**Background**

Builders of model cars, aircraft and small robots need a digital position servo for places where a full-height one will not fit. It turns a horn to the angle that the receiver commands. We make small mechanisms and cut our own gears. Our finest hob is module 0.3, and we cannot grind a bore under 3 mm.

**Goals**

- At 7.4 V: stall torque 1.16 N m, free speed 750 degrees a second.
- Sustained torque 0.39 N m, about 2 kg on a 20 mm horn.
- Travel of 180 degrees for pulses of 500 to 2500 µs. The shaft must never leave the range in which its angle is measured, even at full torque.
- Free play at the shaft: 1 degree at most.
- A jammed linkage must not burn the servo out.
- 20,000 a year, at a making cost below 20 euros.

**Constraints**

- Body at most 32 mm high without the output spline. Mass at most 50 g without the lead.
- It drops into a tray opening of 42 × 21 mm, 20 mm deep below the mounting face. The lead leaves at the output end, through a recess 10 mm wide and 6 mm long that starts 10 mm below the mounting face.
- Four mounting holes of 4.5 mm on 48.5 × 10 mm. The output axis lies on the centre line, 13 mm inboard of one pair of holes.
- Output: 25-tooth hobby spline, 5.9 mm across, with an M3 centre screw.
- Supply 6.0 to 7.4 V from the receiver, drawing no more than 4 A. Three-socket JR plug of 2.54 mm pitch, reaching a receiver 250 mm away.
- Used indoors and on dry tracks. No protection against water is asked, and it need not hold position without power.

# The design

## What a jammed horn asks of the motor

Stall sizes the strength, and a third of it sizes the heat. At stall a 20 mm horn pulls with 1160 / 20 = 58 N.

I take a bought coreless motor, 17 mm across and 12 mm long, wound to order for 25,000 rpm. Behind lead and bridge it could give 10.6 mN m; the controller holds it to 9.8. At an assumed gear efficiency of 65%, torque needs a ratio of at least 1160 / (9.8 × 0.65) = 182. Speed allows at most 25,000 × 6 / 750 = 200. Four spur stages of 55/9, 52/12, 38/10 and 29/16 give 182.4.

That is 25,000 × 6 / 182.4 = 822 degrees a second, which leaves 8.8% for gear drag. A winding for 23,000 rpm would give 757 and leave 0.9%; four greased stages are likely to take more. The faster one has fewer and thicker turns, 1.86 ohm instead of 2.2, and needs 3.5 A for 1.16 N m instead of 3.2. The controller holds stall to that current, and its cut-off stands at 3.9 A, under the 4 A limit.

## Fitting four stages into 40.5 mm

The shaft's place leaves 9 mm to the end of a 40.5 mm body, and this limits the last wheel.

| Choice | Taken | Alternative | Why it loses |
|---|---|---|---|
| Motor | upright, 12 mm high | lying, 17 mm high | adds 5 mm: body 34 mm, limit 32 |
| Gear axes | two, shared | one for each gear, in a row | motor to output 3 × 9.6 + 11.25 = 40 mm; with the ends, about 60 mm |
| Output wheel | 29 teeth, 15.1 mm | 32 teeth, 16.6 mm | even a 42 mm body leaves only 1.45 mm for wall, gap and play in the opening |
| Middle of the case | extruded aluminium | moulded nylon | insulates the motor |
| | | aluminium milled from solid | too much cutting for 20 euros |

Sharing axes needs equal centres: 0.3 × 64 / 2 = 0.4 × 48 / 2 = 9.6 mm. The first and third gears turn on a fixed middle pin. The second stands above the motor pinion, on a hood, and its wheel is a bell that reaches down over that hood.

The second pinion's root circle is 3.4 mm. The smallest bore we can grind would leave 0.2 mm under its teeth, so it is solid, with ground 1.49 mm pivots.

## Tooth forces choose the steels

Each mesh passes about 90% of its torque. Force is the torque on the driven wheel over its pitch radius.

- Stage 1: 54 / 8.25 = 7 N. A brass pinion and an aluminium wheel, whose wear is not yet shown.
- Stage 2: 209 / 7.8 = 27 N. Heat-treated steel, unhardened.
- Stage 3: 713 / 7.6 = 94 N. Case-hardened.
- Stage 4: 1160 / 7.25 = 160 N. Case-hardened.

Stage 3 is the hardest worked, with an estimated flank pressure of 1730 MPa at stall. Stage 2 has little to spare under sustained load. Both need a life test, and so does stage 1.

Stall bends the 1.99 mm middle pin with about 400 N mm: 400 / (π × 1.99³ / 32) = 520 MPa. Hardened bearing steel yields only above 1500 MPa and carries that.

## Holding the output shaft

The output gear runs in two ball bearings, a 6 × 10 × 2.5 mm in the cover and a 5 × 11 × 3 mm inside its own hub, 7.45 mm apart at mid-width. In the worst direction the lower one takes 123 N from the teeth and 34 N from the horn, 157 N in all, against a static rating of about 280 N. The upper one takes up to 139 N, to be checked against the supplier's rating.

The lower bearing sits on a hollow boss of the gear deck. The potentiometer's shaft passes up through it, and its split blade springs in a slot of the gear, so feedback adds no play.

A dog on the gear meets two lugs of the cover at 100 degrees each way, 10 beyond the last command. The potentiometer's track covers 110. At stall the dog presses with 190 N on 2.1 × 1.95 mm, or 46 MPa. Damp PA6-GF30 bears about 100 MPa; the bending of the lugs is still to be worked out.

## Free play from moulded seats

Moulded seats set the gear centres, which saves machined plates. The teeth are thinned for 0.06, 0.06, 0.03 and 0.03 mm of backlash, which is 0.44 degrees at the shaft. Pin, pivots and bearings bring it to an estimated 0.9.

I allow the seats a position zone of 0.12 mm. A centre 0.06 mm too wide adds 2 × 0.06 × tan 20° = 0.044 mm, and four such meshes give 1.02 degrees from the teeth alone. One 0.06 mm too close binds the last two stages. The mould's core pins are therefore corrected after the first shots.

That centres the seats but does not narrow their zone: each 0.01 mm too wide adds (1.02 − 0.44) / 6 = 0.1 degrees, all that 0.9 leaves. Before release the zone must shrink to about 0.02 mm; nylon swells in damp air and is unlikely to hold that, moulded or bored, so an aluminium deck, machined in one piece with its hood and boss, and an aluminium plate in the cover must carry the seats, at extra cost. Still to be worked out are how the plate is held in line with the deck when only nylon joins them, which fits replace the crush ribs, and what both pieces cost. Until then the goal of 1 degree is missed: the model still has the moulded seats, without the aluminium deck and plate.

## Heat, board and lead

Sustained torque takes 1.2 A: 1.2² × 1.86 ohm = 2.7 W, which passes through the bond into the aluminium. Stall at 3.5 A makes 22.8 W, and two seconds of it warm a 1.5 g rotor by about 80 K. The controller must then fold back to 1.2 A. It also cuts off above 3.9 A and brakes before it reverses.

The 0.8 mm board lies beside the motor, under the potentiometer. Two wires go to the motor and three to the potentiometer, with slack for soldering outside the case. The 300 mm lead leaves through a squeezed rubber grommet.

## What each piece is made from

| Piece | Material | Process and what it asks |
|---|---|---|
| Gear cover, bottom cover, gear deck | PA6-GF30 | injection moulded: draft, crush ribs at bearing seats |
| Middle case | aluminium 6063-T6 | extruded, sawn, bored, anodised: one constant section |
| Output gear | 2% nickel case-hardening steel, listed as 16MnCr5 | metal injection moulded, hardened, ground, nickel plated: root radius 0.3 mm |
| Third wheel, second and third pinions | 16MnCr5 | turned, hobbed, case-hardened, ground |
| Second wheel, first pinion | 42CrMo4 | turned, hobbed from heat-treated bar |
| First wheel | aluminium 7075-T6 | turned, broached, hobbed |
| Motor pinion | brass C360 | turned, reamed, hobbed |
| Middle pin | 100Cr6 | cut from wire, hardened, ground |
| Deck and pin bushes | brass C360 | turned, knurled |
| Pivot bushes, third sleeve | phosphor bronze | turned, reamed |
| Control board | FR4 | etched, machine soldered |
| Board pad | foam | die cut |
| Grommet | rubber NBR | moulded |

Moulding the output gear forms teeth, spline, dog and slot together, which serves the cost. Motor, bearings, potentiometer, screws and lead are bought.

## Built with one turn-over

1. Press the wheels on their pinions, and the bushes and upper bearing into the mouldings.
2. Slide the first gear under the hood and press the middle pin through it. Fit the lower bearing and potentiometer.
3. Press the motor pinion on its shaft, screw the deck to the motor, and bond the motor into the middle case.
4. Add the second gear, output gear and third gear, greased, then the cover.
5. Turn over, thread the lead through its grommet, solder and seat the board, and close the bottom with four 2 × 20 mm screws.

The same screws open it for service. The bonded motor is not meant to be replaced.

## Verdict on each target

| Target | Verdict |
|---|---|
| Stall 1.16 N m | to be tested; 1.16 calculated at 65% efficiency |
| 750 degrees/s | to be tested; 822 calculated, before gear drag, which may take 8.8% |
| Sustained 0.39 N m | to be tested for temperature and wear of stages 1 and 2 |
| 180 degrees, inside the measured range | stops at ±100, track ±110, but range not shown at full torque until the lugs' bending is calculated; pulse response and impact on the stops to be tested |
| Play 1 degree | missed: about 1.5 at the wide end of the moulding zone, about 0.9 only with every seat centred; about 1.0 with machined seats, to be measured |
| Jammed linkage | to be tested; the control software is still to be written |
| Below 20 euros | not costed, so each piece must be priced at 20,000 a year before release; served by the extrusion and moulded output gear, but machined aluminium for the seats adds to it |
| Height 32 mm | met, 29 |
| Mass 50 g | 45 with moulded seats; to be weighed with the aluminium ones |
| Opening and depth | met once in place: 40.5 × 20 mm, 18 deep; grommet 8 wide, 2.75 mm into the recess. On the way in it makes 40.5 + 3.5 = 44 mm against 42, and even the bare lead, bent down, makes 40.5 + 1.6 = 42.1, so the servo must go in tilted, lead end first: try it, and shorten the rubber tail if it does not bend enough |
| Holes, axis, spline, M3 | met: 4.5 mm on 48.5 × 10; 24.25 − 11.25 = 13 mm; 25 teeth on 5.9 mm; thread 5 mm deep |
| 6.0 to 7.4 V, 4 A | to be tested; 3.5 A at stall, cut-off above 3.9 A |
| Plug and 250 mm reach | met, 300 |
| Dry use | met for water, as none is expected; the case is unsealed, and track dust can pass the 0.15 mm gap round the shaft: try it, and if needed fit a shielded upper bearing, which is 3 mm wide instead of 2.5 and needs a deeper seat |

design.py (build123d, millimetres) builds the pieces and their assembly, and ends with product, the parts list, where each made piece names the folder of its shop programs. Its other words: bodies: what moves as one, the first standing still; joins: how the copies of a body hold; joints: a tree, each at 0 in the pose drawn; stops: copies that meet at the end of a range; couples: gears, screws, belts and cables; cables: drawn only; order: each copy with the way it comes from, and how far; show: about six seconds of the product at work; yearly: how many are made in a year; spec: the ratings, loads, sizes and flows of such a product; drives: what moves each axis; tools: tool points with their payload; tolerances: datums, sizes and fits that matter, by piece. Part 1 of 2:

FILE: design.py
import math
from collections import namedtuple

from build123d import *


# ---------------------------------------------------------------- case, outside
LENGTH, WIDTH, CORNER_R, EDGE_R = 40.5, 20, 2, 0.8
Z_SEAM_LOW, MIDDLE_H, RIM_CHAMFER = 4.3, 10.5, 0.1
Z_SEAM_HIGH = Z_SEAM_LOW + MIDDLE_H
Z_LOW_SHOULDER, Z_HIGH_SHOULDER, Z_OVAL, Z_RING, Z_TOP = 25.5, 27.2, 28.4, 29, 33
DRAFT, FINE_DRAFT, TOOTH_DRAFT = 1, 0.6, 0.25
Z_TAB, TAB_T, TAB_LENGTH, TAB_WIDTH, TAB_R, TAB_EDGE_R, TAB_ROOT_R = 18, 2.5, 54, 18.6, 1.6, 0.25, 0.4
MOUNT_X, MOUNT_Y, MOUNT_D, THROAT = 48.5, 10, 4.5, 2.7  # standard servo mount, 48.5 x 10
OUT_X = LENGTH / 2 - 9
CONE_X, CONE_R, CONE_LEAN = -3.9, 11, 22
OVAL_R, OVAL_LEAN, OVAL_EDGE_R, OVAL_CORNER_R = 8.3, 15, 0.4, 2.5
BLEND_R, OVAL_BLEND_SPAN, TAB_BLEND_SPAN = 0.3, 62, 24
RING_D, RING_EDGE_R, RING_HOLE_D = 11.8, 0.3, 6.3
LABEL_X, LABEL_WIDTH, LABEL_R, LABEL_CORNER_R, LABEL_HOLLOW_R, LABEL_DEPTH = -11.1, 11.6, 13, 1.5, 6.8, 0.2
PANEL_X, PANEL_WIDTH, PANEL_R, GROOVE_W, GROOVE_DEPTH = -17.9, 16.2, 0.7, 0.4, 0.25
FIELD_X, FIELD_PITCH, FIELD, FIELD_BAR, FIELD_DEPTH = -16, 10.2, (1.8, 3), (0.5, 1.4), 0.15
SCREW_X, SCREW_Y, RELIEF_R, RELIEF_H = 36, 15.5, 2, 1.4
SPLINE_TEETH, SPLINE_D, SPLINE_ROOT_D, SPLINE_CHAMFER = 25, 5.9, 5.2, 0.5  # 25T hobby servo spline
HORN_THREAD, HORN_THREAD_DEPTH, HORN_CORE_D, HORN_HOLE_DEPTH, HORN_SINK_D = 3, 5, 2.5, 7.5, 3.4  # for the M3 horn screw

# ---------------------------------------------------------------- case, inside
WALL, COVER_WALL, SKIRT, ROOF = 1.2, 1.1, 0.85, 1.3
SEAT_PLAY, END_PLAY, LEAD_IN, INSIDE_R, ROOT_R = 0.1, 0.05, 0.3, 0.4, 0.25
DECK_SQUEEZE = 0.03  # the cover's bosses squeeze the deck's corners as its skirt seats on the aluminium
RIB_CRUSH, RIB_RELIEF = 0.03, 0.02  # a side: moulded seats grip by crush ribs, which take up a scatter of 0.05 in size
REGISTER_X, REGISTER_Y, REGISTER_R = 28, 8, 2  # eight ribs on the deck's edge centre it in the cover without play
GATE_POCKET, GATE_POCKET_R = 0.6, 2  # keeps the deck's gate scar off the cover
PORT_D, PORT_SLIT, LUG_R, PROFILE_R = 2.4, 1.4, 2.2, 0.4  # screw ports of the profile
MOTOR_SEAT_D, SEAT_OPENING, PIN_REST_R = 17.1, 130, 1.3
LIP_T, LIP_H, LIP_PLAY, LIP_SPAN, RING_LIP_AT, RING_LIP_SPAN = 0.9, 0.8, 0.15, 90, 44, 12
BOSS_R, PILOT_D, CLEAR_D = 2.1, 1.7, 2.2
DECK_T = 1.3
Z_DECK = Z_SEAM_HIGH + DECK_T
Z_REBATE = Z_DECK - DECK_SQUEEZE
Z_BEARING_BOSS, Z_BUSH_BOSS, BUSH_ROOM = 25.4, 25.75, 0.3
BOSS_WALL, RIB_T, SPIGOT_FOOT_D, SPIGOT_FOOT_H, WHEEL_GAP = 1, 0.9, 11.6, 1.2, 0.35
HOOD_R, HOOD_NOSE_R, HOOD_ROOM_D, HOOD_ROOM_H, HOOD_H, HOOD_WINDOW = 3.1, 1.9, 3.9, 1.9, 4.2, 0.9
POST_D, POST_PIN_D, POST_PIN_HOLE_D = 2, 1, 1.2
POSTS, REST_POST = [(2, 7.1), (2, -7.1)], (17.6, 0)

# ---------------------------------------------------------------- gear train, 182 : 1
# A mesh's backlash is the thinning of its two gears. The wheels' share leaves room for the moulded centres, the quench and the nickel.
Gear = namedtuple("Gear", "module teeth shift addendum thinning")
MOTOR_PINION, FIRST_WHEEL = Gear(0.3, 9, 0.45, 0.85, 0.03), Gear(0.3, 55, -0.45, 1, 0.03)  # module 0.3, the finest hob
FIRST_PINION, SECOND_WHEEL = Gear(0.3, 12, 0.5, 0.85, 0.02), Gear(0.3, 52, -0.5, 1, 0.04)
SECOND_PINION, THIRD_WHEEL = Gear(0.4, 10, 0.5, 0.8, 0.01), Gear(0.4, 38, -0.5, 1, 0.02)
THIRD_PINION, OUTPUT_WHEEL = Gear(0.5, 16, 0.4, 0.9, 0.01), Gear(0.5, 29, -0.4, 1, 0.02)
PRESSURE_ANGLE, TOOTH_CHAMFER, BORE_CHAMFER, CASE_SHARE = 20, 0.1, 0.2, 0.2  # a hardened case is a fifth of the module deep
MIDDLE_X = OUT_X - OUTPUT_WHEEL.module * (OUTPUT_WHEEL.teeth + THIRD_PINION.teeth) / 2
MOTOR_X = MIDDLE_X - FIRST_WHEEL.module * (FIRST_WHEEL.teeth + MOTOR_PINION.teeth) / 2
SEAT_ZONE = 0.12  # position of the moulded seats that set the gears' centres
# Each wheel is pressed onto the turned-down teeth of its pinion, up to the full ones. The two soft wheels grip by their spline;
# the hardened one grips by a seat that is ground after the quench, and its spline, clear at the tips, locks it against turning.
Stub = namedtuple("Stub", "d bore length seat", defaults=[None])
FIRST_STUB, SECOND_STUB, THIRD_STUB = Stub(3.9, 3.3, 1), Stub(4.4, 3.6, 2.2), Stub(7.9, 7.3, 2.15, 8.3)
STUB_PRESS, STUB_FLANK_PLAY, STUB_TIP_PLAY, STUB_MOUTH, STUB_SEAT_L, WHEEL_SEAT_L = 0.03, 0.02, 0.2, 0.1, 0.9, 1.1
MOTOR_PINION_L, FIRST_PINION_L, SECOND_PINION_L, THIRD_PINION_L = 1.7, 3.4, 4.7, 5.4
FIRST_FACE, SECOND_FACE, THIRD_FACE = FIRST_STUB.length, 1.8, 2
BELL_D, BELL_ROOM_D, BELL_WEB, BELL_RECESS_D, BELL_RECESS_H = 8.8, 6.8, 2.1, 12.5, 0.9
MIDDLE_BORE_D, PIVOT_BORE_D, PIN_PLAY, PIN_PRESS, TAPER = 2, 1.5, 0.01, 0.02, 0.15  # each lead-in narrows by the taper
MIDDLE_PIN_D, MIDDLE_PIN_L, PIVOT_D, PIVOT_L = MIDDLE_BORE_D - PIN_PLAY, 12.4, PIVOT_BORE_D - PIN_PLAY, 1.8
BUSH_SEAT_D, PIVOT_SEAT_D, BUSH_PRESS, FLANGE_W, FLANGE_T = 3.5, 2.5, 0.03, 0.5, 0.3
SLEEVE_D, SLEEVE_PRESS, SLEEVE_FLANGE_D, SLEEVE_FLANGE_T, SLEEVE_RECESS_D = 3, 0.02, 3.8, 0.4, 4  # bronze, in the third pinion
Z_FIRST = Z_DECK + FLANGE_T + END_PLAY
Z_THIRD = Z_FIRST + FIRST_PINION_L + END_PLAY
Z_HOOD = Z_DECK + HOOD_H
Z_SECOND_PINION = Z_HOOD + FLANGE_T + END_PLAY
Z_SECOND_WHEEL = Z_FIRST + FIRST_FACE + WHEEL_GAP
BELL_H = Z_SECOND_PINION + SECOND_STUB.length - Z_SECOND_WHEEL
Z_MOTOR_PINION = Z_FIRST - 0.45

# ---------------------------------------------------------------- output gear, from the underside of its hub
Bearing = namedtuple("Bearing", "bore outside width race")
UPPER_BEARING, LOWER_BEARING = Bearing(6, 10, 2.5, 0.4), Bearing(5, 11, 3, 0.8)  # MR106 and 685
JOURNAL_D, POCKET_D = UPPER_BEARING.bore - 0.01, LOWER_BEARING.outside + 0.005  # both ground seats slide, the pocket as G6; the mouldings hold the other rings
Z_OUTPUT, Z_UPPER_BEARING, OUTPUT_FLOAT = 17.8, 25.5, 0.15
HUB_D, HUB_H, OUTPUT_FACE, SHOULDER_D, SPIGOT_SHOULDER_D, SPIGOT_RIB_R = 12.8, 1.6, 3.4, 6.6, 6.3, 0.8
TOOTH_ROOT_R = 0.3  # rounds the roots of the moulded teeth, as the hob does those of the other gears
SPLINE_L = 3.8
RING_RELIEF_D, RING_RELIEF_H, SLOT_W, SLOT_L, SLOT_DEPTH = 9.4, 0.3, 1.6, 3.6, 2.5
TRAVEL, LIMIT = 90, 100  # each way: commanded by pulses of 500 to 2500 microseconds, and up to the stops
DOG_R, DOG_W, DOG_H, DOG_EDGE_R = 7.4, 2.4, 2.3, 0.25
STOP_LUG_X, STOP_LUG_Y, STOP_WEB_T, STOP_CORE, STOP_CORE_D = 4.5, 7.5, 1.2, (7.3, 6.1), 1.2
Z_WHEEL_TOP = Z_OUTPUT + HUB_H + OUTPUT_FACE

# ---------------------------------------------------------------- motor, potentiometer, board, lead
MOTOR_D, MOTOR_L, MOTOR_PILOT_D, MOTOR_PILOT_H, MOTOR_SHAFT_D, MOTOR_KNURL_D = 17, 12, 4, 1, 1.5, 1.52
MOTOR_SCREW_PITCH, MOTOR_THREAD, MOTOR_THREAD_DEPTH, MOTOR_SCREW_L, SMALL_CLEAR_D = 10, 1.6, 2.4, 3, 1.8
MOTOR_TAG_X, MOTOR_TAG_PITCH, MOTOR_TAG_L, MOTOR_GAP = 3.5, 10, 1.2, 0.3
POT_SIZE, POT_H, POT_SHAFT_D, POT_SHAFT_L, POT_FRAME_H = 10, 4.2, 3, 8.4, 2
POT_EAR_Y, POT_EAR_T, POT_BOSS_D, POT_PILOT_D, POT_SCREW_D, POT_SCREW_L = 6.9, 1, 3.3, 1.35, 1.6, 5
POT_TAG_PITCH, POT_TAG_Y, POT_TAG_T = 2, -7.3, 0.3
POT_BLADE_W, POT_BLADE_SLIT = 1.66, 0.5  # the split blade springs in the slot, so that the feedback has no play
CASE_SCREW_D, CASE_SCREW_L, CASE_HEAD_D = 2, 20, 3.7
Z_BOARD, BOARD_T, BOARD_GAP, BOARD_LEFT = 5.3, 0.8, 0.4, 0.6
LEAD_PAD_X, LEAD_PAD_PITCH, LEAD_HOLE_D = 13.5, 2.2, 1
MOTOR_PAD_X, MOTOR_HOLE_D, MOTOR_WIRE_D, MOTOR_WIRE_BOW = 3.3, 0.8, 0.9, 1
POT_PAD_X, POT_PAD_PITCH, POT_HOLE_D, POT_WIRE_D, POT_LOOP = 5.6, 1.4, 0.6, 0.6, (9, 1, 9.1)  # the wires' slack lies round this centre
PAD_X, PAD_D, PAD_T, PAD_SQUEEZE = 6, 5, 2, 0.65
Z_PAD = Z_BOARD - PAD_T + PAD_SQUEEZE
CORE_D, LEAD_LENGTH = 1.6, 300
NOTCH_W, GROMMET_W, GROMMET_FLANGE, GROMMET_TAIL, GROMMET_R = 6.6, 8, 1, 2.5, 0.4
GROMMET_SQUEEZE, GROMMET_HOOK, PASSAGE = 0.4, 0.7, (3 * CORE_D - 0.2, CORE_D - 0.2)  # the passage is tight on the lead
Z_LEAD = (WALL + Z_SEAM_LOW) / 2
PLUG, PLUG_PITCH, PLUG_SPREAD = (14, 7.9, 2.6), 2.54, 10  # JR servo plug
LOOP_X, LOOP_R, LOOP_GAP = 118, 11, 7

UP = (Align.CENTER, Align.CENTER, Align.MIN)
DOWN = (Align.CENTER, Align.CENTER, Align.MAX)
RIGHT = (Align.MIN, Align.CENTER)
CORNERS = [(i * SCREW_X / 2, j * SCREW_Y / 2, math.degrees(math.atan2(j, i))) for i, j in ((1, 1), (-1, 1), (-1, -1), (1, -1))]
LEAD_PADS = [(LEAD_PAD_X, k * LEAD_PAD_PITCH) for k in (1, 0, -1)]
MOTOR_PADS = [(MOTOR_PAD_X, k * MOTOR_TAG_PITCH / 2) for k in (1, -1)]
POT_TAGS = [(OUT_X + k * POT_TAG_PITCH, POT_TAG_Y) for k in (-1, 0, 1)]
POT_PADS = [(POT_PAD_X - k * POT_PAD_PITCH, POT_TAG_Y) for k in (-1, 0, 1)]


# ---------------------------------------------------------------- helpers
def tan(degrees):
    return math.tan(math.radians(degrees))


def polar(r, degrees):
    return r * math.cos(math.radians(degrees)), r * math.sin(math.radians(degrees))


def level(z):
    return Plane.XY.offset(z)


def tip_d(gear):
    return gear.module * (gear.teeth + 2 * gear.addendum + 2 * gear.shift)


def root_d(gear):
    return gear.module * (gear.teeth - 2.5 + 2 * gear.shift)


def meshing(gear, phase, way, mate):
    """How far the mate is turned, if it lies in the direction `way` from a gear that is turned by `phase`."""
    return ((way + 180) * mate.teeth + 180 + (way - phase) * gear.teeth) % 360 / mate.teeth


def involute_outline(gear, inner_d=None, outer_d=None):
    """Involute teeth between two diameters, the first tooth on +X."""
    angle = math.radians(PRESSURE_ANGLE)
    base = gear.module * gear.teeth / 2 * math.cos(angle)
    root, tip = (inner_d or root_d(gear)) / 2, (outer_d or tip_d(gear)) / 2
    thickness = gear.module * (math.pi / 2 + 2 * gear.shift * math.tan(angle)) - gear.thinning
    foot = max(root, base)
    radii = (foot, (3 * foot + 2 * tip) / 5, tip)
    rolls = [math.acos(base / r) for r in radii]
    halves = [math.degrees(thickness / (gear.module * gear.teeth) + math.tan(angle) - angle - math.tan(a) + a) for a in rolls]
    pitch = 360 / gear.teeth
    with BuildLine(mode=Mode.PRIVATE) as tooth:
        for side in (-1, 1):
            if foot > root:
                Line(polar(root, side * halves[0]), polar(foot, side * halves[0]))
            ThreePointArc(*[polar(r, side * half) for r, half in zip(radii, halves)])
        ThreePointArc(polar(tip, -halves[2]), polar(tip, 0), polar(tip, halves[2]))
        ThreePointArc(polar(root, halves[0]), polar(root, pitch / 2), polar(root, pitch - halves[0]))
    with BuildSketch() as outline:
        make_face([edge.rotate(Axis.Z, k * pitch) for k in range(gear.teeth) for edge in tooth.edges()])
    return outline.sketch


def splined_bore(pinion, stub):
    """The broached bore of a wheel, just free on the flanks of the pinion's stub teeth."""
    outer_d = stub.d + STUB_TIP_PLAY if stub.seat else stub.d - STUB_PRESS
    return involute_outline(pinion._replace(thinning=pinion.thinning - STUB_FLANK_PLAY), stub.bore, outer_d)


def turned(points):
    """A solid of revolution about Z from (radius, z) points."""
    with BuildPart() as body:
        with BuildSketch(Plane.XZ):
            Polygon(*points, align=None)
        revolve(axis=Axis.Z)
    return body.part


def drafted(d, z0, z1, angle=FINE_DRAFT):
    """A round boss or core pin, d across at z0, that narrows toward z1."""
    return turned([(0, z0), (d / 2, z0), (d / 2 - abs(z1 - z0) * tan(angle), z1), (0, z1)])


def countersink(mouth_d, z, way=-1):
    """The cone of a 90 degree lead-in at a height, pointing down (-1) or up (1)."""
    return turned([(0, z), (mouth_d / 2, z), (0, z + way * mouth_d / 2)])


def ribbed_seat(d, ribs, z0, z1):
    """A moulded hole for a round part d across, with its lead-in at z0: flats that the part crushes, and relief between them."""
    with BuildPart() as seat:
        with BuildSketch(level(z0)):
            Circle(d / 2 + RIB_RELIEF)
            RegularPolygon(d / 2 - RIB_CRUSH, ribs, major_radius=False, mode=Mode.INTERSECT)
        extrude(amount=z1 - z0)
        add(drafted(d + 2 * TAPER, z0, z0 + math.copysign(1.5 * LEAD_IN, z1 - z0), 30))
    return seat.part


def bush_seat(d, z, way):
    """A blind moulded hole for a knurled bush that goes in at a height, up (1) or down (-1), with room for the pin's end."""
    r = d / 2
    section = [(0, 0), (r + TAPER / 2, 0), (r, LEAD_IN), (r, DECK_T + 0.1), (r - 0.4, DECK_T + BUSH_ROOM), (0, DECK_T + BUSH_ROOM)]
    return turned([(radius, z + way * depth) for radius, depth in section])


def upright_faces(builder):
    return [face for face in builder.faces() if abs(face.normal_at().Z) < 0.01]


def edges_at(builder, z):
    """The level edges at a height."""
    return [edge for edge in builder.edges() if all(abs((edge @ along).Z - z) < 1e-4 for along in (0, 0.5, 1))]


def roots(builder, z, places, r):
    """The circles of radius r about these places in which posts or bosses meet their floor."""
    return [edge for edge in edges_at(builder, z) if edge.geom_type == GeomType.CIRCLE and abs(edge.radius - r) < 0.01
            and any(math.dist(place, tuple(edge.arc_center)[:2]) < 0.01 for place in places)]


def sharp_corners(sketch):
    """The vertices of a sketch at which its outline changes direction."""
    def is_sharp(vertex):
        first, second = (edge.tangent_at(end) for edge in sketch.edges() for end in (0, 1) if (edge @ end - Vector(vertex)).length < 1e-4)
        return first.cross(second).length > 0.01
    return [vertex for vertex in sketch.vertices() if is_sharp(vertex)]


def corner_blocks(r):
    """The four corners of the case, out from a circle of radius r about each screw."""
    with BuildSketch() as corners:
        with GridLocations(SCREW_X + 10, SCREW_Y + 10, 2, 2):
            RectangleRounded(10 + 2 * r, 10 + 2 * r, r)
    return corners.sketch


def ring_lips(more=0):
    """Two arcs that hug the motor's ring in the middle case; `more` degrees run them on into the side walls."""
    with BuildSketch() as lips:
        for side in (1, -1):
            with BuildLine():
                arc = CenterArc((MOTOR_X, 0), MOTOR_SEAT_D / 2 + WALL + LIP_PLAY + LIP_T / 2, side * (RING_LIP_AT - RING_LIP_SPAN / 2), side * (RING_LIP_SPAN + more))
            SlotArc(arc, LIP_T + 0.1 * bool(more))
    return lips.sketch


def locating_lips():
    """Four arcs locate a cover on the middle case: two on the screw lugs at the lead's end, two on the motor's ring."""
    with BuildSketch() as lips:
        for x, y, way in CORNERS:
            if x > 0:
                with BuildLine():
                    arc = CenterArc((x, y), LUG_R + LIP_PLAY + LIP_T / 2, way + 180 - LIP_SPAN / 2, LIP_SPAN)
                SlotArc(arc, LIP_T)
        add(ring_lips())
    return lips.sketch


# ---------------------------------------------------------------- gear cover
def shoulder(z_top):
    with BuildPart() as block:
        with BuildSketch(level(Z_TAB)):
            RectangleRounded(LENGTH, WIDTH, CORNER_R)
        extrude(amount=z_top - Z_TAB, taper=DRAFT)
        fillet(block.edges().group_by(Axis.Z)[-1], EDGE_R)
    return block.part


def behind_cone(inset, z0, z1):
    """All that lies behind the conical step of the cover."""
    r0, r1 = (CONE_R - inset - (z - Z_LOW_SHOULDER) * tan(CONE_LEAN) for z in (z0, z1))
    with BuildPart() as room:
        with Locations((CONE_X, 0, z0)):
            Cone(r0, r1, z1 - z0, align=UP)
            Box(LENGTH, 2 * WIDTH, z1 - z0, align=(*RIGHT, Align.MIN))
    return room.part


def oval(r_top, z0, z1):
    with BuildPart() as block:
        with BuildSketch(level(z0)):
            SlotCenterToCenter(2 * OUT_X, 2 * (r_top + (z1 - z0) * tan(OVAL_LEAN)))
        extrude(amount=z1 - z0, taper=OVAL_LEAN)
    return block.part


def tabs():
    with BuildPart() as plate:
        with BuildSketch(level(Z_TAB)) as plan:
            RectangleRounded(TAB_LENGTH, TAB_WIDTH, TAB_R)
            with GridLocations(MOUNT_X, MOUNT_Y, 2, 2):
                Circle(MOUNT_D / 2, mode=Mode.SUBTRACT)
            with GridLocations(TAB_LENGTH, MOUNT_Y, 2, 2):
                Rectangle(TAB_LENGTH - MOUNT_X, THROAT, mode=Mode.SUBTRACT)
            fillet([v for v in plan.vertices() if abs(abs(abs(v.Y) - MOUNT_Y / 2) - THROAT / 2) < 0.01], 0.35)
        extrude(amount=TAB_T)
        draft(upright_faces(plate), level(Z_TAB), DRAFT)
        fillet(plate.edges().group_by(Axis.Z)[-1], TAB_EDGE_R)
    return plate.part


def cove(path, r, lean):
    """A blend along the foot of a wall that stands left of the path and leans back."""
    back = -r * tan(lean) - 0.01
    with BuildPart() as blend:
        with BuildSketch(Plane(path @ 0, x_dir=(path % 0).cross(Vector(0, 0, 1)), z_dir=-(path % 0))):
            with BuildLine():
                Polyline((back, r), (-r, r), (-r, -r / 2), (r, -r / 2), (r, -0.01))
                ThreePointArc((r, -0.01), (0.33 * r + back / 4, 0.33 * r), (back, r))
            make_face()
        sweep(path=path)
    return blend.part


def blends():
    """The coves at the foot of the oval and at the roots of the tabs."""
    oval_r, x_oval = OVAL_R + (Z_OVAL - Z_HIGH_SHOULDER) * tan(OVAL_LEAN), CONE_X - CONE_R / 3
    with BuildLine(level(Z_HIGH_SHOULDER)) as oval_foot:
        Line((x_oval, -oval_r), (OUT_X, -oval_r))
        CenterArc((OUT_X, 0), oval_r, -90, OVAL_BLEND_SPAN)
    x, y, r = LENGTH / 2 - CORNER_R, WIDTH / 2 - CORNER_R, CORNER_R - TAB_T * tan(DRAFT)
    with BuildLine(level(Z_TAB + TAB_T)) as tab_root:
        CenterArc((x, -y), r, -TAB_BLEND_SPAN, TAB_BLEND_SPAN)
        Line((x + r, -y), (x + r, y))
        CenterArc((x, y), r, 0, TAB_BLEND_SPAN)
    side, end = cove(oval_foot.wire(), BLEND_R, OVAL_LEAN), cove(tab_root.wire(), TAB_ROOT_R, DRAFT)
    return [side, side.mirror(Plane.XZ), end, end.mirror(Plane.YZ)]


def cover_skin():
    # oval and high shoulder, both ended by the cone and rounded into it
    with BuildPart() as crown:
        add(oval(OVAL_R, Z_HIGH_SHOULDER - 1, Z_OVAL))
        add(behind_cone(0, Z_LOW_SHOULDER - 1, Z_RING), mode=Mode.INTERSECT)
        fillet(crown.edges().filter_by(GeomType.HYPERBOLA), OVAL_CORNER_R)
        fillet(crown.edges().group_by(Axis.Z)[-1], OVAL_EDGE_R)
    with BuildPart() as skin:
        add(shoulder(Z_HIGH_SHOULDER))
        add(behind_cone(0, Z_LOW_SHOULDER - 1, Z_RING), mode=Mode.INTERSECT)
        fillet([edge for edge in skin.edges() if edge.center().X < CONE_X and edge.center().Z > Z_LOW_SHOULDER - 0.5], OVAL_EDGE_R)
        add(crown.part)
        # low shoulder, skirt and mounting tabs; the mould parts under the tabs
        add(shoulder(Z_LOW_SHOULDER))
        with BuildSketch(level(Z_TAB)):
            RectangleRounded(LENGTH, WIDTH, CORNER_R)
        extrude(amount=Z_SEAM_HIGH - Z_TAB, taper=FINE_DRAFT)
        add(tabs())
        add(blends())
        # ring round the shaft
        with Locations((OUT_X, 0)):
            add(drafted(RING_D, Z_OVAL, Z_RING, OVAL_LEAN))
        fillet(skin.edges().group_by(Axis.Z)[-1], RING_EDGE_R)
        fillet(roots(skin, Z_OVAL, [(OUT_X, 0)], RING_D / 2), BLEND_R)
        # label field
        with BuildSketch(level(Z_OVAL)) as label:
            with Locations((LABEL_X + LABEL_R, 0)):
                Circle(LABEL_R)
            Rectangle(LENGTH, LABEL_WIDTH, mode=Mode.INTERSECT)
            with Locations((OUT_X, 0)):
                Circle(LABEL_HOLLOW_R, mode=Mode.SUBTRACT)
            corners = [v for v in label.vertices() if abs(v.Y) > LABEL_WIDTH / 2 - 0.01]
            fillet([v for v in corners if v.X > OUT_X - LABEL_HOLLOW_R], 0.5)
            fillet([v for v in label.vertices() if v.X < CONE_X - 1 and abs(v.Y) > 1], LABEL_CORNER_R)
        extrude(amount=-LABEL_DEPTH, mode=Mode.SUBTRACT)
        # grooved panel on the low shoulder, with two sunk fields
        with BuildSketch(level(Z_LOW_SHOULDER)) as panel:
            with Locations((PANEL_X, 0)):
                Rectangle(CONE_X - PANEL_X, PANEL_WIDTH, align=RIGHT)
            with Locations((CONE_X, 0)):
                Circle(CONE_R + 0.1, mode=Mode.SUBTRACT)
            fillet([v for v in panel.vertices() if abs(v.Y) > 1], PANEL_R)
            offset(amount=-GROOVE_W, mode=Mode.SUBTRACT)
        extrude(amount=-GROOVE_DEPTH, mode=Mode.SUBTRACT)
        with BuildSketch(level(Z_LOW_SHOULDER)):
            with Locations((FIELD_X, 0)), GridLocations(0, FIELD_PITCH, 1, 2):
                RectangleRounded(*FIELD, 0.3)
                RectangleRounded(*FIELD_BAR, 0.2, mode=Mode.SUBTRACT)
        extrude(amount=-FIELD_DEPTH, mode=Mode.SUBTRACT)
    return skin.part


def gear_room(z_top):
    """The room for the gears between the four screw bosses."""
    with BuildPart() as room:
        with BuildSketch(level(Z_REBATE)) as plan:
            Rectangle(LENGTH - 2 * COVER_WALL, WIDTH - 2 * COVER_WALL)
            add(corner_blocks(BOSS_R), mode=Mode.SUBTRACT)
            fillet([v for v in plan.vertices() if abs(v.X) > SCREW_X / 2 + 0.1 or abs(v.Y) > SCREW_Y / 2 + 0.1], 0.5)
        extrude(amount=z_top - Z_REBATE)
        draft(upright_faces(room), level(Z_REBATE), FINE_DRAFT)
        fillet(room.edges().group_by(Axis.Z)[-1], ROOT_R)
    return room.part


def cover_room():
    ceiling = Z_OVAL - ROOF
    with BuildPart() as room:
        add(gear_room(Z_HIGH_SHOULDER - WALL))
        add(oval(OVAL_R - ROOF, Z_HIGH_SHOULDER - WALL, ceiling))
        add(behind_cone(ROOF, Z_LOW_SHOULDER - WALL - 1, Z_RING), mode=Mode.INTERSECT)
        add(gear_room(Z_LOW_SHOULDER - WALL))
        # rebate for the deck, with its lead-in
        for inset, depth, lean in ((SKIRT, Z_REBATE - Z_SEAM_HIGH, FINE_DRAFT), (SKIRT - LEAD_IN, 2 * LEAD_IN, 30)):
            with BuildSketch(level(Z_SEAM_HIGH)):
                RectangleRounded(LENGTH - 2 * inset, WIDTH - 2 * inset, CORNER_R - inset)
            extrude(amount=depth, taper=lean)
    return room.part


def stop_lugs(inner_r, z0, z1):
    """Two wedges between the bearing's seat and the third wheel, each tied to its side wall by a web."""
    face = Location((OUT_X, 0), LIMIT) * Pos(0, DOG_W / 2)
    with BuildPart() as lugs:
        with BuildSketch(level(z0)):
            with Locations(face):
                Rectangle(WIDTH, WIDTH, align=(Align.MIN, Align.MIN))
            with Locations((STOP_LUG_X, STOP_LUG_Y)):
                Rectangle(WIDTH, STOP_LUG_Y - DOG_R / 2, align=(Align.MIN, Align.MAX), mode=Mode.INTERSECT)
            with Locations(face):
                Rectangle(WIDTH / 2, STOP_WEB_T, align=(Align.MIN, Align.MIN))
            Rectangle(LENGTH, WIDTH - COVER_WALL * 1.8, mode=Mode.INTERSECT)
            for x, r in ((OUT_X, inner_r), (MIDDLE_X, tip_d(THIRD_WHEEL) / 2 + WHEEL_GAP)):
                with Locations((x, 0)):
                    Circle(r, mode=Mode.SUBTRACT)
        extrude(amount=z1 - z0)
        draft(upright_faces(lugs), level(z0), -FINE_DRAFT)
        mirror(about=Plane.XZ)
    return lugs.part


def make_gear_cover():
    ceiling, seat_r = Z_OVAL - ROOF, UPPER_BEARING.outside / 2
    z_seat, z_lug = Z_UPPER_BEARING + UPPER_BEARING.width, Z_WHEEL_TOP + WHEEL_GAP
    bushes = ((MIDDLE_X, BUSH_SEAT_D), (MOTOR_X, PIVOT_SEAT_D))
    with BuildPart() as cover:
        add(cover_skin())
        add(cover_room(), mode=Mode.SUBTRACT)
        # bosses for the bearing and the two bushes, tied by a rib
        with Locations((OUT_X, 0)):
            add(drafted(2 * (seat_r + BOSS_WALL), ceiling, Z_BEARING_BOSS, DRAFT))
        for x, d in bushes:
            with Locations((x, 0)):
                add(drafted(d + 2 * BOSS_WALL, ceiling, Z_BUSH_BOSS, DRAFT))
        x_cone = CONE_X - CONE_R + ROOF
        with BuildSketch(level(ceiling)):
            with Locations((x_cone, 0)):
                Rectangle(OUT_X - x_cone, RIB_T, align=RIGHT)
        extrude(amount=-WALL, taper=DRAFT)
        # two cored lugs take the output gear's dog on their flat faces, beyond the commanded travel
        add(stop_lugs(seat_r + TAPER + 0.05, ceiling, z_lug))
        with Locations(*[(STOP_CORE[0], side * STOP_CORE[1]) for side in (1, -1)]):
            add(drafted(STOP_CORE_D, z_lug, ceiling), mode=Mode.SUBTRACT)
        # ribbed bearing seat, relief for the inner ring and shaft hole
        relief_r = seat_r - 2 * UPPER_BEARING.race
        with Locations((OUT_X, 0)):
            add(ribbed_seat(UPPER_BEARING.outside, 12, Z_BEARING_BOSS, z_seat), mode=Mode.SUBTRACT)
            add(turned([(0, z_seat), (relief_r, z_seat), (relief_r - 0.15, z_seat + 0.15), (RING_HOLE_D / 2, z_seat + 0.15), (RING_HOLE_D / 2, Z_RING), (0, Z_RING)]), mode=Mode.SUBTRACT)
        # bush seats
        for x, d in bushes:
            with Locations((x, 0)):
                add(bush_seat(d, Z_BUSH_BOSS, 1), mode=Mode.SUBTRACT)
        # pilot holes of the case screws, cored up to the roof
        for side, z_shoulder in ((-1, Z_LOW_SHOULDER), (1, Z_HIGH_SHOULDER)):
            with Locations((side * SCREW_X / 2, 0)), GridLocations(0, SCREW_Y, 1, 2):
                add(drafted(PILOT_D, Z_REBATE, z_shoulder - WALL), mode=Mode.SUBTRACT)
                add(drafted(CASE_SCREW_D + 0.1, Z_REBATE, Z_REBATE + 0.5, 30), mode=Mode.SUBTRACT)
    return cover.part


# ---------------------------------------------------------------- middle case, bottom cover, deck
def middle_section(seat_d=MOTOR_SEAT_D):
    """The extruded section: an open ring for the motor, a rest for the middle pin and a screw port in each corner"""
    with BuildSketch() as ring:
        with Locations((MOTOR_X, 0)):
            Circle(MOTOR_SEAT_D / 2 + WALL)
            Polygon((0, 0), *[polar(MOTOR_SEAT_D, 180 + k * SEAT_OPENING / 2) for k in (-1, 0, 1)], align=None, mode=Mode.SUBTRACT)
        with Locations((MIDDLE_X, 0)):
            Circle(PIN_REST_R)
    with BuildSketch() as room:
        Rectangle(LENGTH - 2 * WALL, WIDTH - 2 * WALL)
        add(ring.sketch, mode=Mode.SUBTRACT)
        add(corner_blocks(LUG_R), mode=Mode.SUBTRACT)
        with Locations((MOTOR_X, 0)):
            Circle(seat_d / 2)
        for x, y, way in CORNERS:
            with Locations(Location((x, y), way + 180)):
                Circle(PORT_D / 2)
                Rectangle(LUG_R + 0.5, PORT_SLIT, align=RIGHT)
        fillet(sharp_corners(room.sketch_local), PROFILE_R)
    with BuildSketch() as section:
        RectangleRounded(LENGTH, WIDTH, CORNER_R)
        add(room.sketch, mode=Mode.SUBTRACT)
    return section.sketch


def make_middle_case():
    with BuildPart() as case:
        extrude(middle_section(), amount=MIDDLE_H, dir=(0, 0, 1))
        chamfer([edge for face in case.faces().filter_by(Plane.XY) for edge in face.outer_wire().edges()], RIM_CHAMFER)
        # lead-in for the motor
        with Locations((MOTOR_X, 0)):
            add(drafted(MOTOR_SEAT_D + 2 * LEAD_IN, MIDDLE_H, MIDDLE_H - 2 * LEAD_IN, 45), mode=Mode.SUBTRACT)
    return case.part


def grommet_notch():
    with BuildPart() as notch:
        with BuildSketch(level(Z_SEAM_LOW)):
            with Locations((LENGTH / 2, 0)):
                Rectangle(4 * WALL, NOTCH_W)
        extrude(amount=WALL - Z_SEAM_LOW, taper=FINE_DRAFT)
    return notch.part


def make_bottom_cover():
    with BuildPart() as tray:
        with BuildSketch(level(Z_SEAM_LOW)):
            RectangleRounded(LENGTH, WIDTH, CORNER_R)
        extrude(amount=-Z_SEAM_LOW, taper=DRAFT)
        fillet(tray.edges().group_by(Axis.Z)[0], EDGE_R)
        # room inside
        with BuildSketch(level(Z_SEAM_LOW)) as plan:
            Rectangle(LENGTH - 2 * WALL, WIDTH - 2 * WALL)
            add(corner_blocks(LUG_R + LIP_PLAY + LIP_T + 0.05), mode=Mode.SUBTRACT)
            fillet(sharp_corners(plan.sketch_local), 0.5)
        extrude(amount=WALL - Z_SEAM_LOW, taper=DRAFT, mode=Mode.SUBTRACT)
        fillet(edges_at(tray, WALL), INSIDE_R)
        # room for the motor's end, and ribs under the two lips beside it
        with Locations((MOTOR_X, 0)):
            add(drafted(MOTOR_D + 2 * MOTOR_GAP, Z_SEAM_LOW, Z_SEAM_HIGH - MOTOR_L - MOTOR_GAP, DRAFT), mode=Mode.SUBTRACT)
        with BuildSketch(level(Z_SEAM_LOW)):
            add(ring_lips(RING_LIP_SPAN))
        extrude(amount=WALL - Z_SEAM_LOW, taper=-FINE_DRAFT)
        # corner reliefs for the screw heads
        extrude(corner_blocks(RELIEF_R), amount=RELIEF_H, dir=(0, 0, 1), mode=Mode.SUBTRACT)
        with GridLocations(SCREW_X, SCREW_Y, 2, 2):
            add(drafted(CLEAR_D + 0.1, Z_SEAM_LOW, RELIEF_H), mode=Mode.SUBTRACT)
        # locating lips
        with BuildSketch(level(Z_SEAM_LOW)):
            add(locating_lips())
        extrude(amount=LIP_H)
        chamfer(tray.edges().group_by(Axis.Z)[-1], 0.2)
        # notch for the grommet
        add(grommet_notch(), mode=Mode.SUBTRACT)
        # hollow stand for the board's pad
        with Locations((PAD_X, 0)):
            add(drafted(PAD_D + 0.2, WALL, Z_PAD, DRAFT))
            add(drafted(PAD_D - 2 * RIB_T, Z_PAD, WALL, DRAFT), mode=Mode.SUBTRACT)
        fillet([edge for edge in edges_at(tray, WALL) if edge.is_closed], ROOT_R)
    return tray.part


def pinion_room():
    """The motor's ribbed pilot hole, closed all round, and above it the room under the hood."""
    with BuildPart() as room:
        with Locations((MOTOR_X, 0)):
            add(ribbed_seat(MOTOR_PILOT_D, 6, Z_SEAM_HIGH, Z_DECK))
            add(drafted(HOOD_ROOM_D, Z_DECK, Z_DECK + HOOD_ROOM_H))
    return room.part


def hood():
    """Stands over the motor pinion, open toward the first wheel. Its nose lies within the pilot hole."""
    with BuildPart() as block:
        with BuildSketch(level(Z_DECK)):
            Circle(HOOD_R)
            with Locations((HOOD_WINDOW, 0)):
                Rectangle(WIDTH, WIDTH, align=RIGHT, mode=Mode.SUBTRACT)
            Circle(HOOD_NOSE_R)
        extrude(amount=HOOD_H)
        draft(upright_faces(block), level(Z_DECK), FINE_DRAFT)
    return block.part


def spigot():
    """The ribbed seat of the lower bearing, on a shoulder and a broad foot that are cut back for the first wheel."""
    r, top = LOWER_BEARING.bore / 2, Z_OUTPUT + LOWER_BEARING.width
    with BuildPart() as boss:
        with BuildSketch(level(Z_OUTPUT)):
            Circle(r - RIB_RELIEF)
            with PolarLocations(r + RIB_CRUSH - SPIGOT_RIB_R, 8, start_angle=22.5):
                Circle(SPIGOT_RIB_R)
        extrude(amount=LOWER_BEARING.width)
        add(drafted(2 * (r - TAPER), top, Z_OUTPUT, -30), mode=Mode.INTERSECT)
        for d, z in ((SPIGOT_FOOT_D, Z_DECK + SPIGOT_FOOT_H), (SPIGOT_SHOULDER_D, Z_OUTPUT)):
            with BuildSketch(level(Z_DECK)):
                Circle(d / 2)
                with Locations((-r - 2 * RIB_CRUSH, 0)):
                    Rectangle(d, d, align=RIGHT, mode=Mode.INTERSECT)
            extrude(amount=z - Z_DECK, taper=DRAFT)
    return boss.part


def make_gear_deck():
    """Carries motor, potentiometer, two bushes and the lower bearing"""
    inset, crest = SKIRT + SEAT_PLAY, SKIRT - RIB_CRUSH + REGISTER_R
    z_spigot, z_board_top, z_ear = Z_OUTPUT + LOWER_BEARING.width, Z_BOARD + BOARD_T, Z_SEAM_HIGH - POT_H + POT_EAR_T
    with BuildPart() as deck:
        with BuildSketch(level(Z_SEAM_HIGH)) as plan:
            Rectangle(LENGTH - 2 * inset, WIDTH - 2 * inset)
            add(corner_blocks(CLEAR_D / 2), mode=Mode.SUBTRACT)
            fillet(sharp_corners(plan.sketch_local), 0.4)
            # ribs that register the deck in the cover's rebate
            for pitches in ((REGISTER_X, WIDTH - 2 * crest), (LENGTH - 2 * crest, REGISTER_Y)):
                with GridLocations(*pitches, 2, 2):
                    Circle(REGISTER_R)
            # pocket for the gate, between the ribs at the motor's end
            with Locations((inset - LENGTH / 2 + GATE_POCKET - GATE_POCKET_R, 0)):
                Circle(GATE_POCKET_R, mode=Mode.SUBTRACT)
        extrude(amount=DECK_T)
        draft(upright_faces(deck), level(Z_SEAM_HIGH), FINE_DRAFT)
        # locating lips
        with BuildSketch(level(Z_SEAM_HIGH)):
            add(locating_lips())
        extrude(amount=-LIP_H)
        chamfer(deck.edges().group_by(Axis.Z)[0], 0.2)
        # hood over the motor pinion, with the seat of the lower pivot bush
        with Locations((MOTOR_X, 0)):
            add(hood())
            add(bush_seat(PIVOT_SEAT_D, Z_HOOD, -1), mode=Mode.SUBTRACT)
        add(pinion_room(), mode=Mode.SUBTRACT)
        with Locations((MOTOR_X, 0, Z_DECK)), GridLocations(0, MOTOR_SCREW_PITCH, 1, 2):
            Cylinder(SMALL_CLEAR_D / 2, DECK_T, align=DOWN, mode=Mode.SUBTRACT)
        # seat of the deck's bush
        with Locations((MIDDLE_X, 0, Z_DECK)):
            Cylinder(BUSH_SEAT_D / 2, DECK_T, align=DOWN, mode=Mode.SUBTRACT)
            add(drafted(BUSH_SEAT_D + LEAD_IN, 0, -LEAD_IN, 30), mode=Mode.SUBTRACT)
        # hollow spigot of the lower bearing
        with Locations((OUT_X, 0)):
            add(spigot())
            add(drafted(POT_SHAFT_D + 0.35, z_spigot, Z_SEAM_HIGH), mode=Mode.SUBTRACT)
            add(drafted(POT_SHAFT_D + 2 * LEAD_IN, Z_SEAM_HIGH, Z_SEAM_HIGH + 1.5 * LEAD_IN, 30), mode=Mode.SUBTRACT)
        # frame and screw boss of the potentiometer
        with BuildSketch(level(Z_SEAM_HIGH)):
            with Locations((OUT_X, 0)):
                RectangleRounded(POT_SIZE + 2 * (SEAT_PLAY + RIB_T), POT_SIZE + 2 * (SEAT_PLAY + RIB_T), 0.5 + RIB_T)
                RectangleRounded(POT_SIZE + 2 * SEAT_PLAY, POT_SIZE + 2 * SEAT_PLAY, 0.5, mode=Mode.SUBTRACT)
        extrude(amount=-POT_FRAME_H)
        with Locations((OUT_X, POT_EAR_Y)):
            add(drafted(POT_BOSS_D, Z_SEAM_HIGH, z_ear))
            Hole(POT_PILOT_D / 2)
        # three posts that the board lies on, two with locating pins
        with Locations(*POSTS, REST_POST):
            add(drafted(POST_D, Z_SEAM_HIGH, z_board_top))
        fillet(roots(deck, Z_SEAM_HIGH, [*POSTS, REST_POST], POST_D / 2), ROOT_R)
        with Locations(*POSTS):
            add(turned([(0, z_board_top), (POST_PIN_D / 2, z_board_top), (POST_PIN_D / 2, Z_BOARD), (POST_PIN_D / 2 - 0.15, Z_BOARD - LEAD_IN), (0, Z_BOARD - LEAD_IN)]))
    return deck.part


# ---------------------------------------------------------------- gears
def pinion_blank(gear, length, stub=None):
    """The turned outline (radius, z) of a pinion; its stub, if any, lies at the top."""
    tip, edge = tip_d(gear) / 2, TOOTH_CHAMFER
    if not stub:
        return [(0, 0), (tip - edge, 0), (tip, edge), (tip, length - edge), (tip - edge, length), (0, length)]
    step = length - stub.length
    foot = [(stub.d / 2, step)]
    if stub.seat:
        seat_r = (stub.seat + STUB_PRESS) / 2
        foot = [(seat_r, step), (seat_r, step + STUB_SEAT_L), (stub.d / 2, step + WHEEL_SEAT_L)]
    return [(0, 0), (tip - edge, 0), (tip, edge), (tip, step), *foot, (stub.d / 2, length - LEAD_IN), (stub.d / 2 - TAPER, length), (0, length)]


def solid_pinion(gear, length, stub):
    with BuildPart() as part:
        extrude(involute_outline(gear, outer_d=tip_d(gear) + 0.02), amount=length, dir=(0, 0, 1))
        add(turned(pinion_blank(gear, length, stub)), mode=Mode.INTERSECT)
    return part.part


def pinion(gear, length, stub, bore, mouth_d):
    """Its bore is countersunk at the underside, and also at a stub."""
    with BuildPart() as part:
        add(solid_pinion(gear, length, stub))
        Cylinder(bore / 2, length, align=UP, mode=Mode.SUBTRACT)
        add(countersink(mouth_d, 0, 1), mode=Mode.SUBTRACT)
        if stub:
            add(countersink(mouth_d, length), mode=Mode.SUBTRACT)
    return part.part


def wheel_mouth(stub):
    """The turned way (radius, depth) into a wheel's bore: the ground seat, if it has one, and the lead-in of the spline."""
    r, bore_r = (stub.d + STUB_MOUTH) / 2, stub.bore / 2
    if not stub.seat:
        return [(r, 0), (bore_r, r - bore_r)]
    seat_r = stub.seat / 2
    return [(seat_r + TAPER, 0), (seat_r, TAPER), (seat_r, WHEEL_SEAT_L), (bore_r + TAPER, WHEEL_SEAT_L), (bore_r, WHEEL_SEAT_L + TAPER)]


def flat_wheel(gear, face, mate, stub):
    """The pinion enters at the top."""
    mouth = [(r, face - depth) for r, depth in wheel_mouth(stub)]
    with BuildPart() as part:
        extrude(involute_outline(gear), amount=face, dir=(0, 0, 1))
        extrude(splined_bore(mate, stub), amount=face, dir=(0, 0, 1), mode=Mode.SUBTRACT)
        add(turned([(0, face), *mouth, (0, mouth[-1][1])]), mode=Mode.SUBTRACT)
    return part.part


def make_motor_pinion():
    """Pressed on by a flat punch, which stops on the shaft's end"""
    return pinion(MOTOR_PINION, MOTOR_PINION_L, None, MOTOR_SHAFT_D, MOTOR_SHAFT_D + 2 * TAPER)


def make_first_pinion():
    return pinion(FIRST_PINION, FIRST_PINION_L, FIRST_STUB, MIDDLE_BORE_D, MIDDLE_BORE_D + 2 * BORE_CHAMFER)


def pivot_outline():
    """(radius, z) of a pivot from its tip; the cone at its root lies in the bush's countersink."""
    r = PIVOT_D / 2
    return [(r - TAPER, 0), (r, LEAD_IN), (r, PIVOT_L - TAPER), (r + TAPER, PIVOT_L)]


def make_second_pinion():
    """Solid under its ten teeth, with a ground pivot at each end. At stall the upper one takes 70 N, 205 MPa"""
    with BuildPart() as part:
        add(turned([(0, 0), *pivot_outline(), (0, PIVOT_L)]))
        mirror(about=level(PIVOT_L + SECOND_PINION_L / 2))
        with Locations((0, 0, PIVOT_L)):
            add(solid_pinion(SECOND_PINION, SECOND_PINION_L, SECOND_STUB))
    return part.part


def make_third_pinion():
    with BuildPart() as part:
        add(pinion(THIRD_PINION, THIRD_PINION_L, THIRD_STUB, SLEEVE_D, SLEEVE_D + 2 * BORE_CHAMFER))
        # recess for the sleeve's flange
        Cylinder(SLEEVE_RECESS_D / 2, SLEEVE_FLANGE_T, align=UP, mode=Mode.SUBTRACT)
        add(countersink(SLEEVE_D + 2 * TAPER, SLEEVE_FLANGE_T, 1), mode=Mode.SUBTRACT)
    return part.part


def make_first_wheel():
    return flat_wheel(FIRST_WHEEL, FIRST_FACE, FIRST_PINION, FIRST_STUB)


def make_third_wheel():
    return flat_wheel(THIRD_WHEEL, THIRD_FACE, THIRD_PINION, THIRD_STUB)


def make_second_wheel():
    """A bell that reaches down over the hood"""
    with BuildPart() as wheel:
        Cylinder(BELL_D / 2, BELL_H, align=UP)
        chamfer(wheel.edges().group_by(Axis.Z)[-1], LEAD_IN)
        extrude(involute_outline(SECOND_WHEEL), amount=SECOND_FACE, dir=(0, 0, 1))
        Cylinder(BELL_ROOM_D / 2, BELL_H - BELL_WEB, align=UP, mode=Mode.SUBTRACT)
        Cylinder(BELL_RECESS_D / 2, BELL_RECESS_H, align=UP, mode=Mode.SUBTRACT)
        extrude(splined_bore(SECOND_PINION, SECOND_STUB), amount=BELL_H, dir=(0, 0, 1), mode=Mode.SUBTRACT)
        add(countersink(SECOND_STUB.d + STUB_MOUTH, BELL_H), mode=Mode.SUBTRACT)
    return wheel.part


def make_output_gear():
    wheel_top, shoulder_top, top = Z_WHEEL_TOP - Z_OUTPUT, Z_UPPER_BEARING - OUTPUT_FLOAT - Z_OUTPUT, Z_TOP - Z_OUTPUT
    journal_r, journal_top, pocket_r = JOURNAL_D / 2, top - SPLINE_L, POCKET_D / 2
    with BuildPart() as spline:
        with BuildSketch(level(journal_top)):
            flank = ((SPLINE_D, -0.11), (SPLINE_D, 0.11), (SPLINE_ROOT_D, 0.43), (SPLINE_ROOT_D, 0.57))  # diameter, share of the pitch
            Polygon(*[polar(d / 2, (k + share) * 360 / SPLINE_TEETH) for k in range(SPLINE_TEETH) for d, share in flank], align=None)
        extrude(amount=SPLINE_L, taper=TOOTH_DRAFT)
        add(turned([(0, journal_top), (journal_r, journal_top), (journal_r, top - SPLINE_CHAMFER), (journal_r - SPLINE_CHAMFER, top), (0, top)]), mode=Mode.INTERSECT)
    with BuildPart() as wheel:
        with BuildSketch(level(HUB_H)) as teeth:
            add(involute_outline(OUTPUT_WHEEL))
            fillet([v for v in teeth.vertices() if math.hypot(v.X, v.Y) < root_d(OUTPUT_WHEEL) / 2 + 0.01], TOOTH_ROOT_R)
        extrude(amount=OUTPUT_FACE)
        draft(upright_faces(wheel), level(HUB_H), TOOTH_DRAFT)
    with BuildPart() as gear:
        # hub, wheel, bearing shoulder and journal
        add(drafted(HUB_D, HUB_H, 0, DRAFT))
        add(wheel.part)
        add(drafted(SHOULDER_D, wheel_top, shoulder_top))
        add(turned([(0, shoulder_top), (journal_r, shoulder_top), (journal_r, journal_top - 0.2), (journal_r - 0.05, journal_top), (0, journal_top)]))
        add(spline.part)
        # stop dog, among the teeth that never come into mesh
        with BuildSketch(level(HUB_H)):
            RectangleRounded(DOG_R, DOG_W, DOG_EDGE_R, align=RIGHT)
        extrude(amount=OUTPUT_FACE + DOG_H, taper=TOOTH_DRAFT)
        # pocket of the lower bearing and slot for the potentiometer's shaft
        z_relief = LOWER_BEARING.width + RING_RELIEF_H
        add(turned([(0, 0), (pocket_r + 0.2, 0), (pocket_r, LEAD_IN), (pocket_r, LOWER_BEARING.width), (RING_RELIEF_D / 2, LOWER_BEARING.width),
                    (RING_RELIEF_D / 2 - RING_RELIEF_H, z_relief), (0, z_relief)]), mode=Mode.SUBTRACT)
        with BuildSketch(level(z_relief)):
            RectangleRounded(SLOT_L, SLOT_W, 0.3)
        extrude(amount=SLOT_DEPTH, mode=Mode.SUBTRACT)
        with BuildSketch(level(z_relief)):
            RectangleRounded(SLOT_L + 2 * LEAD_IN, SLOT_W + 2 * LEAD_IN, 0.3 + LEAD_IN)
        extrude(amount=LEAD_IN, taper=44, mode=Mode.SUBTRACT)
        # M3 for the horn's screw
        with Locations((0, 0, top)):
            Cylinder(HORN_CORE_D / 2, HORN_HOLE_DEPTH, align=DOWN, mode=Mode.SUBTRACT)
            CounterSinkHole(HORN_THREAD / 2, HORN_SINK_D / 2, HORN_THREAD_DEPTH, 90)
    return gear.part

# ---------------------------------------------------------------- pins, bushes, soft parts, board
def pin_outline():
    r = MIDDLE_PIN_D / 2
    return [(r - TAPER, 0), (r, LEAD_IN), (r, MIDDLE_PIN_L - LEAD_IN), (r - TAPER, MIDDLE_PIN_L)]


def make_middle_pin():
    """Pressed into the deck's bush; it stands on the middle case. At stall it is bent by 400 N mm, 520 MPa"""
    with BuildPart() as pin:
        add(turned([(0, 0), *pin_outline(), (0, MIDDLE_PIN_L)]))
    return pin.part


def bush_outline(d, length, flange_d, flange_t):
    """The turned outline (radius, z) of a flanged bush, from its leading end down to the flange."""
    return [(d / 2 - TAPER, length), (d / 2, length - LEAD_IN), (d / 2, flange_t), (flange_d / 2, flange_t)]


def bush(bore, d, length, flange_d, flange_t):
    """Stands on its flange, where the pin enters."""
    with BuildPart() as part:
        add(turned([(0, length), *bush_outline(d, length, flange_d, flange_t), (flange_d / 2, 0), (0, 0)]))
        with Locations(Plane.XY.rotated((180, 0, 0))):
            CounterSinkHole(bore / 2, bore / 2 + BORE_CHAMFER, counter_sink_angle=90)
    return part.part


def knurled_sizes(seat_d):
    """Shank, length and flange of a bush for a moulding. Its knurl is drawn smooth"""
    return seat_d + BUSH_PRESS, FLANGE_T + DECK_T, seat_d + 2 * FLANGE_W, FLANGE_T


def make_deck_bush():
    return bush(MIDDLE_PIN_D - PIN_PRESS, *knurled_sizes(BUSH_SEAT_D))


def make_pin_bush():
    return bush(MIDDLE_BORE_D, *knurled_sizes(BUSH_SEAT_D))


def make_pivot_bush():
    return bush(PIVOT_BORE_D, *knurled_sizes(PIVOT_SEAT_D))


def make_third_sleeve():
    return bush(MIDDLE_BORE_D, SLEEVE_D + SLEEVE_PRESS, THIRD_PINION_L, SLEEVE_FLANGE_D, SLEEVE_FLANGE_T)


def make_grommet():
    """Its origin lies on the lead's axis, in the outer face of the case. Closing the case squeezes its neck onto the lead"""
    height = Z_SEAM_LOW - WALL
    with BuildPart() as grommet:
        # the inner flange hooks behind the middle case
        for x, hook in ((-WALL - 0.05 - GROMMET_FLANGE / 2, GROMMET_HOOK), (GROMMET_FLANGE / 2, 0)):
            with BuildSketch(level(-height / 2)):
                with Locations((x, 0)):
                    RectangleRounded(GROMMET_FLANGE, GROMMET_W, GROMMET_R)
            extrude(amount=height + hook)
        with Locations((-(WALL + 0.05) / 2, 0)):
            Box(WALL + 0.05, NOTCH_W, height + GROMMET_SQUEEZE)
        with BuildSketch(Plane.YZ.offset(GROMMET_FLANGE)):
            RectangleRounded(NOTCH_W, height - 0.02, 1.2)
        extrude(amount=GROMMET_TAIL)
        with BuildSketch(Plane.YZ):
            SlotOverall(*PASSAGE)
        extrude(amount=2 * GROMMET_TAIL, both=True, mode=Mode.SUBTRACT)
    return grommet.part


def make_board_pad():
    with BuildPart() as pad:
        Cylinder(PAD_D / 2, PAD_T, align=UP)
    return pad.part


def board_outline():
    with BuildSketch() as outline:
        with Locations((BOARD_LEFT, 0)):
            Rectangle(LENGTH / 2 - WALL - BOARD_GAP - BOARD_LEFT, WIDTH - 2 * (WALL + BOARD_GAP), align=RIGHT)
        with Locations((MIDDLE_X, 0)):
            Circle(PIN_REST_R + BOARD_GAP + 0.1, mode=Mode.SUBTRACT)
        add(corner_blocks(LUG_R + BOARD_GAP), mode=Mode.SUBTRACT)
        fillet(sharp_corners(outline.sketch_local), 0.5)
    return outline.sketch


def make_board():
    with BuildPart() as board:
        extrude(board_outline(), amount=BOARD_T, dir=(0, 0, 1))
        for places, d in ((POSTS, POST_PIN_HOLE_D), (LEAD_PADS, LEAD_HOLE_D), (MOTOR_PADS, MOTOR_HOLE_D), (POT_PADS, POT_HOLE_D)):
            with Locations(*places):
                Hole(d / 2)
    return board.part


# ---------------------------------------------------------------- bought parts
def make_motor_can():
    """Coreless motor: steel cup, fixed magnet and brush cap; the front face lies at z = 0."""
    r, bore = MOTOR_D / 2, MOTOR_SHAFT_D / 2 + 0.02
    with BuildPart() as can:
        add(turned([(bore, MOTOR_PILOT_H), (MOTOR_PILOT_D / 2 - 0.2, MOTOR_PILOT_H), (MOTOR_PILOT_D / 2, MOTOR_PILOT_H - 0.2), (MOTOR_PILOT_D / 2, 0),
                    (r - 0.4, 0), (r, -0.4), (r, 0.4 - MOTOR_L), (r - 0.4, -MOTOR_L), (0, -MOTOR_L), (0, 1 - MOTOR_L), (r - 1, 1 - MOTOR_L),
                    (r - 1, -2.6), (r - 2.1, -2.6), (r - 2.1, 3.2 - MOTOR_L), (bore, 3.2 - MOTOR_L)]))
        with GridLocations(0, MOTOR_SCREW_PITCH, 1, 2):
            Cylinder(MOTOR_THREAD / 2, MOTOR_THREAD_DEPTH, align=DOWN, mode=Mode.SUBTRACT)
        with Locations((MOTOR_TAG_X, 0, -MOTOR_L)), GridLocations(0, MOTOR_TAG_PITCH, 1, 2):
            Box(0.3, 1.4, MOTOR_TAG_L, align=DOWN)
    return can.part


def make_motor_rotor():
    """Shaft with a knurled end, commutator, disc and hollow winding."""
    r, shaft, end = MOTOR_D / 2, MOTOR_SHAFT_D / 2, Z_MOTOR_PINION + MOTOR_PINION_L - Z_SEAM_HIGH
    with BuildPart() as rotor:
        add(turned([(0, end), (shaft - 0.1, end), (MOTOR_KNURL_D / 2, end - 0.15), (MOTOR_KNURL_D / 2, end - MOTOR_PINION_L), (shaft, end - MOTOR_PINION_L),
                    (shaft, 2.9 - MOTOR_L), (r - 1.85, 2.9 - MOTOR_L), (r - 1.85, -3), (r - 1.25, -3), (r - 1.25, 2.2 - MOTOR_L),
                    (1.1, 2.2 - MOTOR_L), (1.1, 1.2 - MOTOR_L), (0, 1.2 - MOTOR_L)]))
    return rotor.part


def make_pot_body():
    with BuildPart() as body:
        with BuildSketch():
            RectangleRounded(POT_SIZE, POT_SIZE, 0.6)
        extrude(amount=-POT_H)
        chamfer(body.edges().group_by(Axis.Z)[-1], LEAD_IN)
        with BuildSketch(level(-POT_H)):
            SlotCenterToCenter(2 * POT_EAR_Y, POT_BOSS_D, rotation=90)
            Rectangle(POT_SIZE, 2 * POT_SIZE, align=(Align.CENTER, Align.MIN), mode=Mode.INTERSECT)
            with Locations((0, POT_EAR_Y)):
                Circle(SMALL_CLEAR_D / 2, mode=Mode.SUBTRACT)
        extrude(amount=POT_EAR_T)
        with Locations((0, 0, -POT_H)), GridLocations(POT_TAG_PITCH, 0, 3, 1):
            Box(1, 0.5 - POT_TAG_Y, POT_TAG_T, align=(Align.CENTER, Align.MAX, Align.MIN))
        Cylinder(POT_SHAFT_D / 2 + 0.02, POT_H - 1, align=DOWN, mode=Mode.SUBTRACT)
    return body.part


def make_pot_shaft():
    flats = Z_OUTPUT + LOWER_BEARING.width + 0.1 - Z_SEAM_HIGH
    with BuildPart() as shaft:
        with Locations((0, 0, 1 - POT_H)):
            Cylinder(POT_SHAFT_D / 2, POT_H - 1 + flats, align=UP)
        with BuildSketch(level(flats)):
            Circle(POT_SHAFT_D / 2)
            Rectangle(POT_SHAFT_D + 1, POT_BLADE_W, mode=Mode.INTERSECT)
        extrude(amount=POT_SHAFT_L - flats)
        chamfer(shaft.edges().group_by(Axis.Z)[-1], 0.2)
        with Locations((0, 0, flats - 1)):
            Box(POT_SHAFT_D + 1, POT_BLADE_SLIT, POT_SHAFT_L, align=UP, mode=Mode.SUBTRACT)
    return shaft.part


def inner_ring(bearing):
    with BuildPart() as ring:
        Cylinder(bearing.bore / 2 + bearing.race, bearing.width, align=UP)
        Hole(bearing.bore / 2)
    return ring.part


def outer_ring(bearing):
    """Balls and cage are drawn as part of this ring"""
    r, race, cage, w = bearing.outside / 2, bearing.outside / 2 - bearing.race, bearing.bore / 2 + bearing.race + 0.03, bearing.width
    with BuildPart() as ring:
        add(turned([(race, 0), (r - 0.1, 0), (r, 0.1), (r, w - 0.1), (r - 0.1, w), (race, w), (race, w - 0.3), (cage, w - 0.3), (cage, 0.3), (race, 0.3)]))
    return ring.part


def make_upper_inner_ring():
    return inner_ring(UPPER_BEARING)


def make_upper_outer_ring():
    return outer_ring(UPPER_BEARING)


def make_lower_inner_ring():
    return inner_ring(LOWER_BEARING)


def make_lower_outer_ring():
    return outer_ring(LOWER_BEARING)
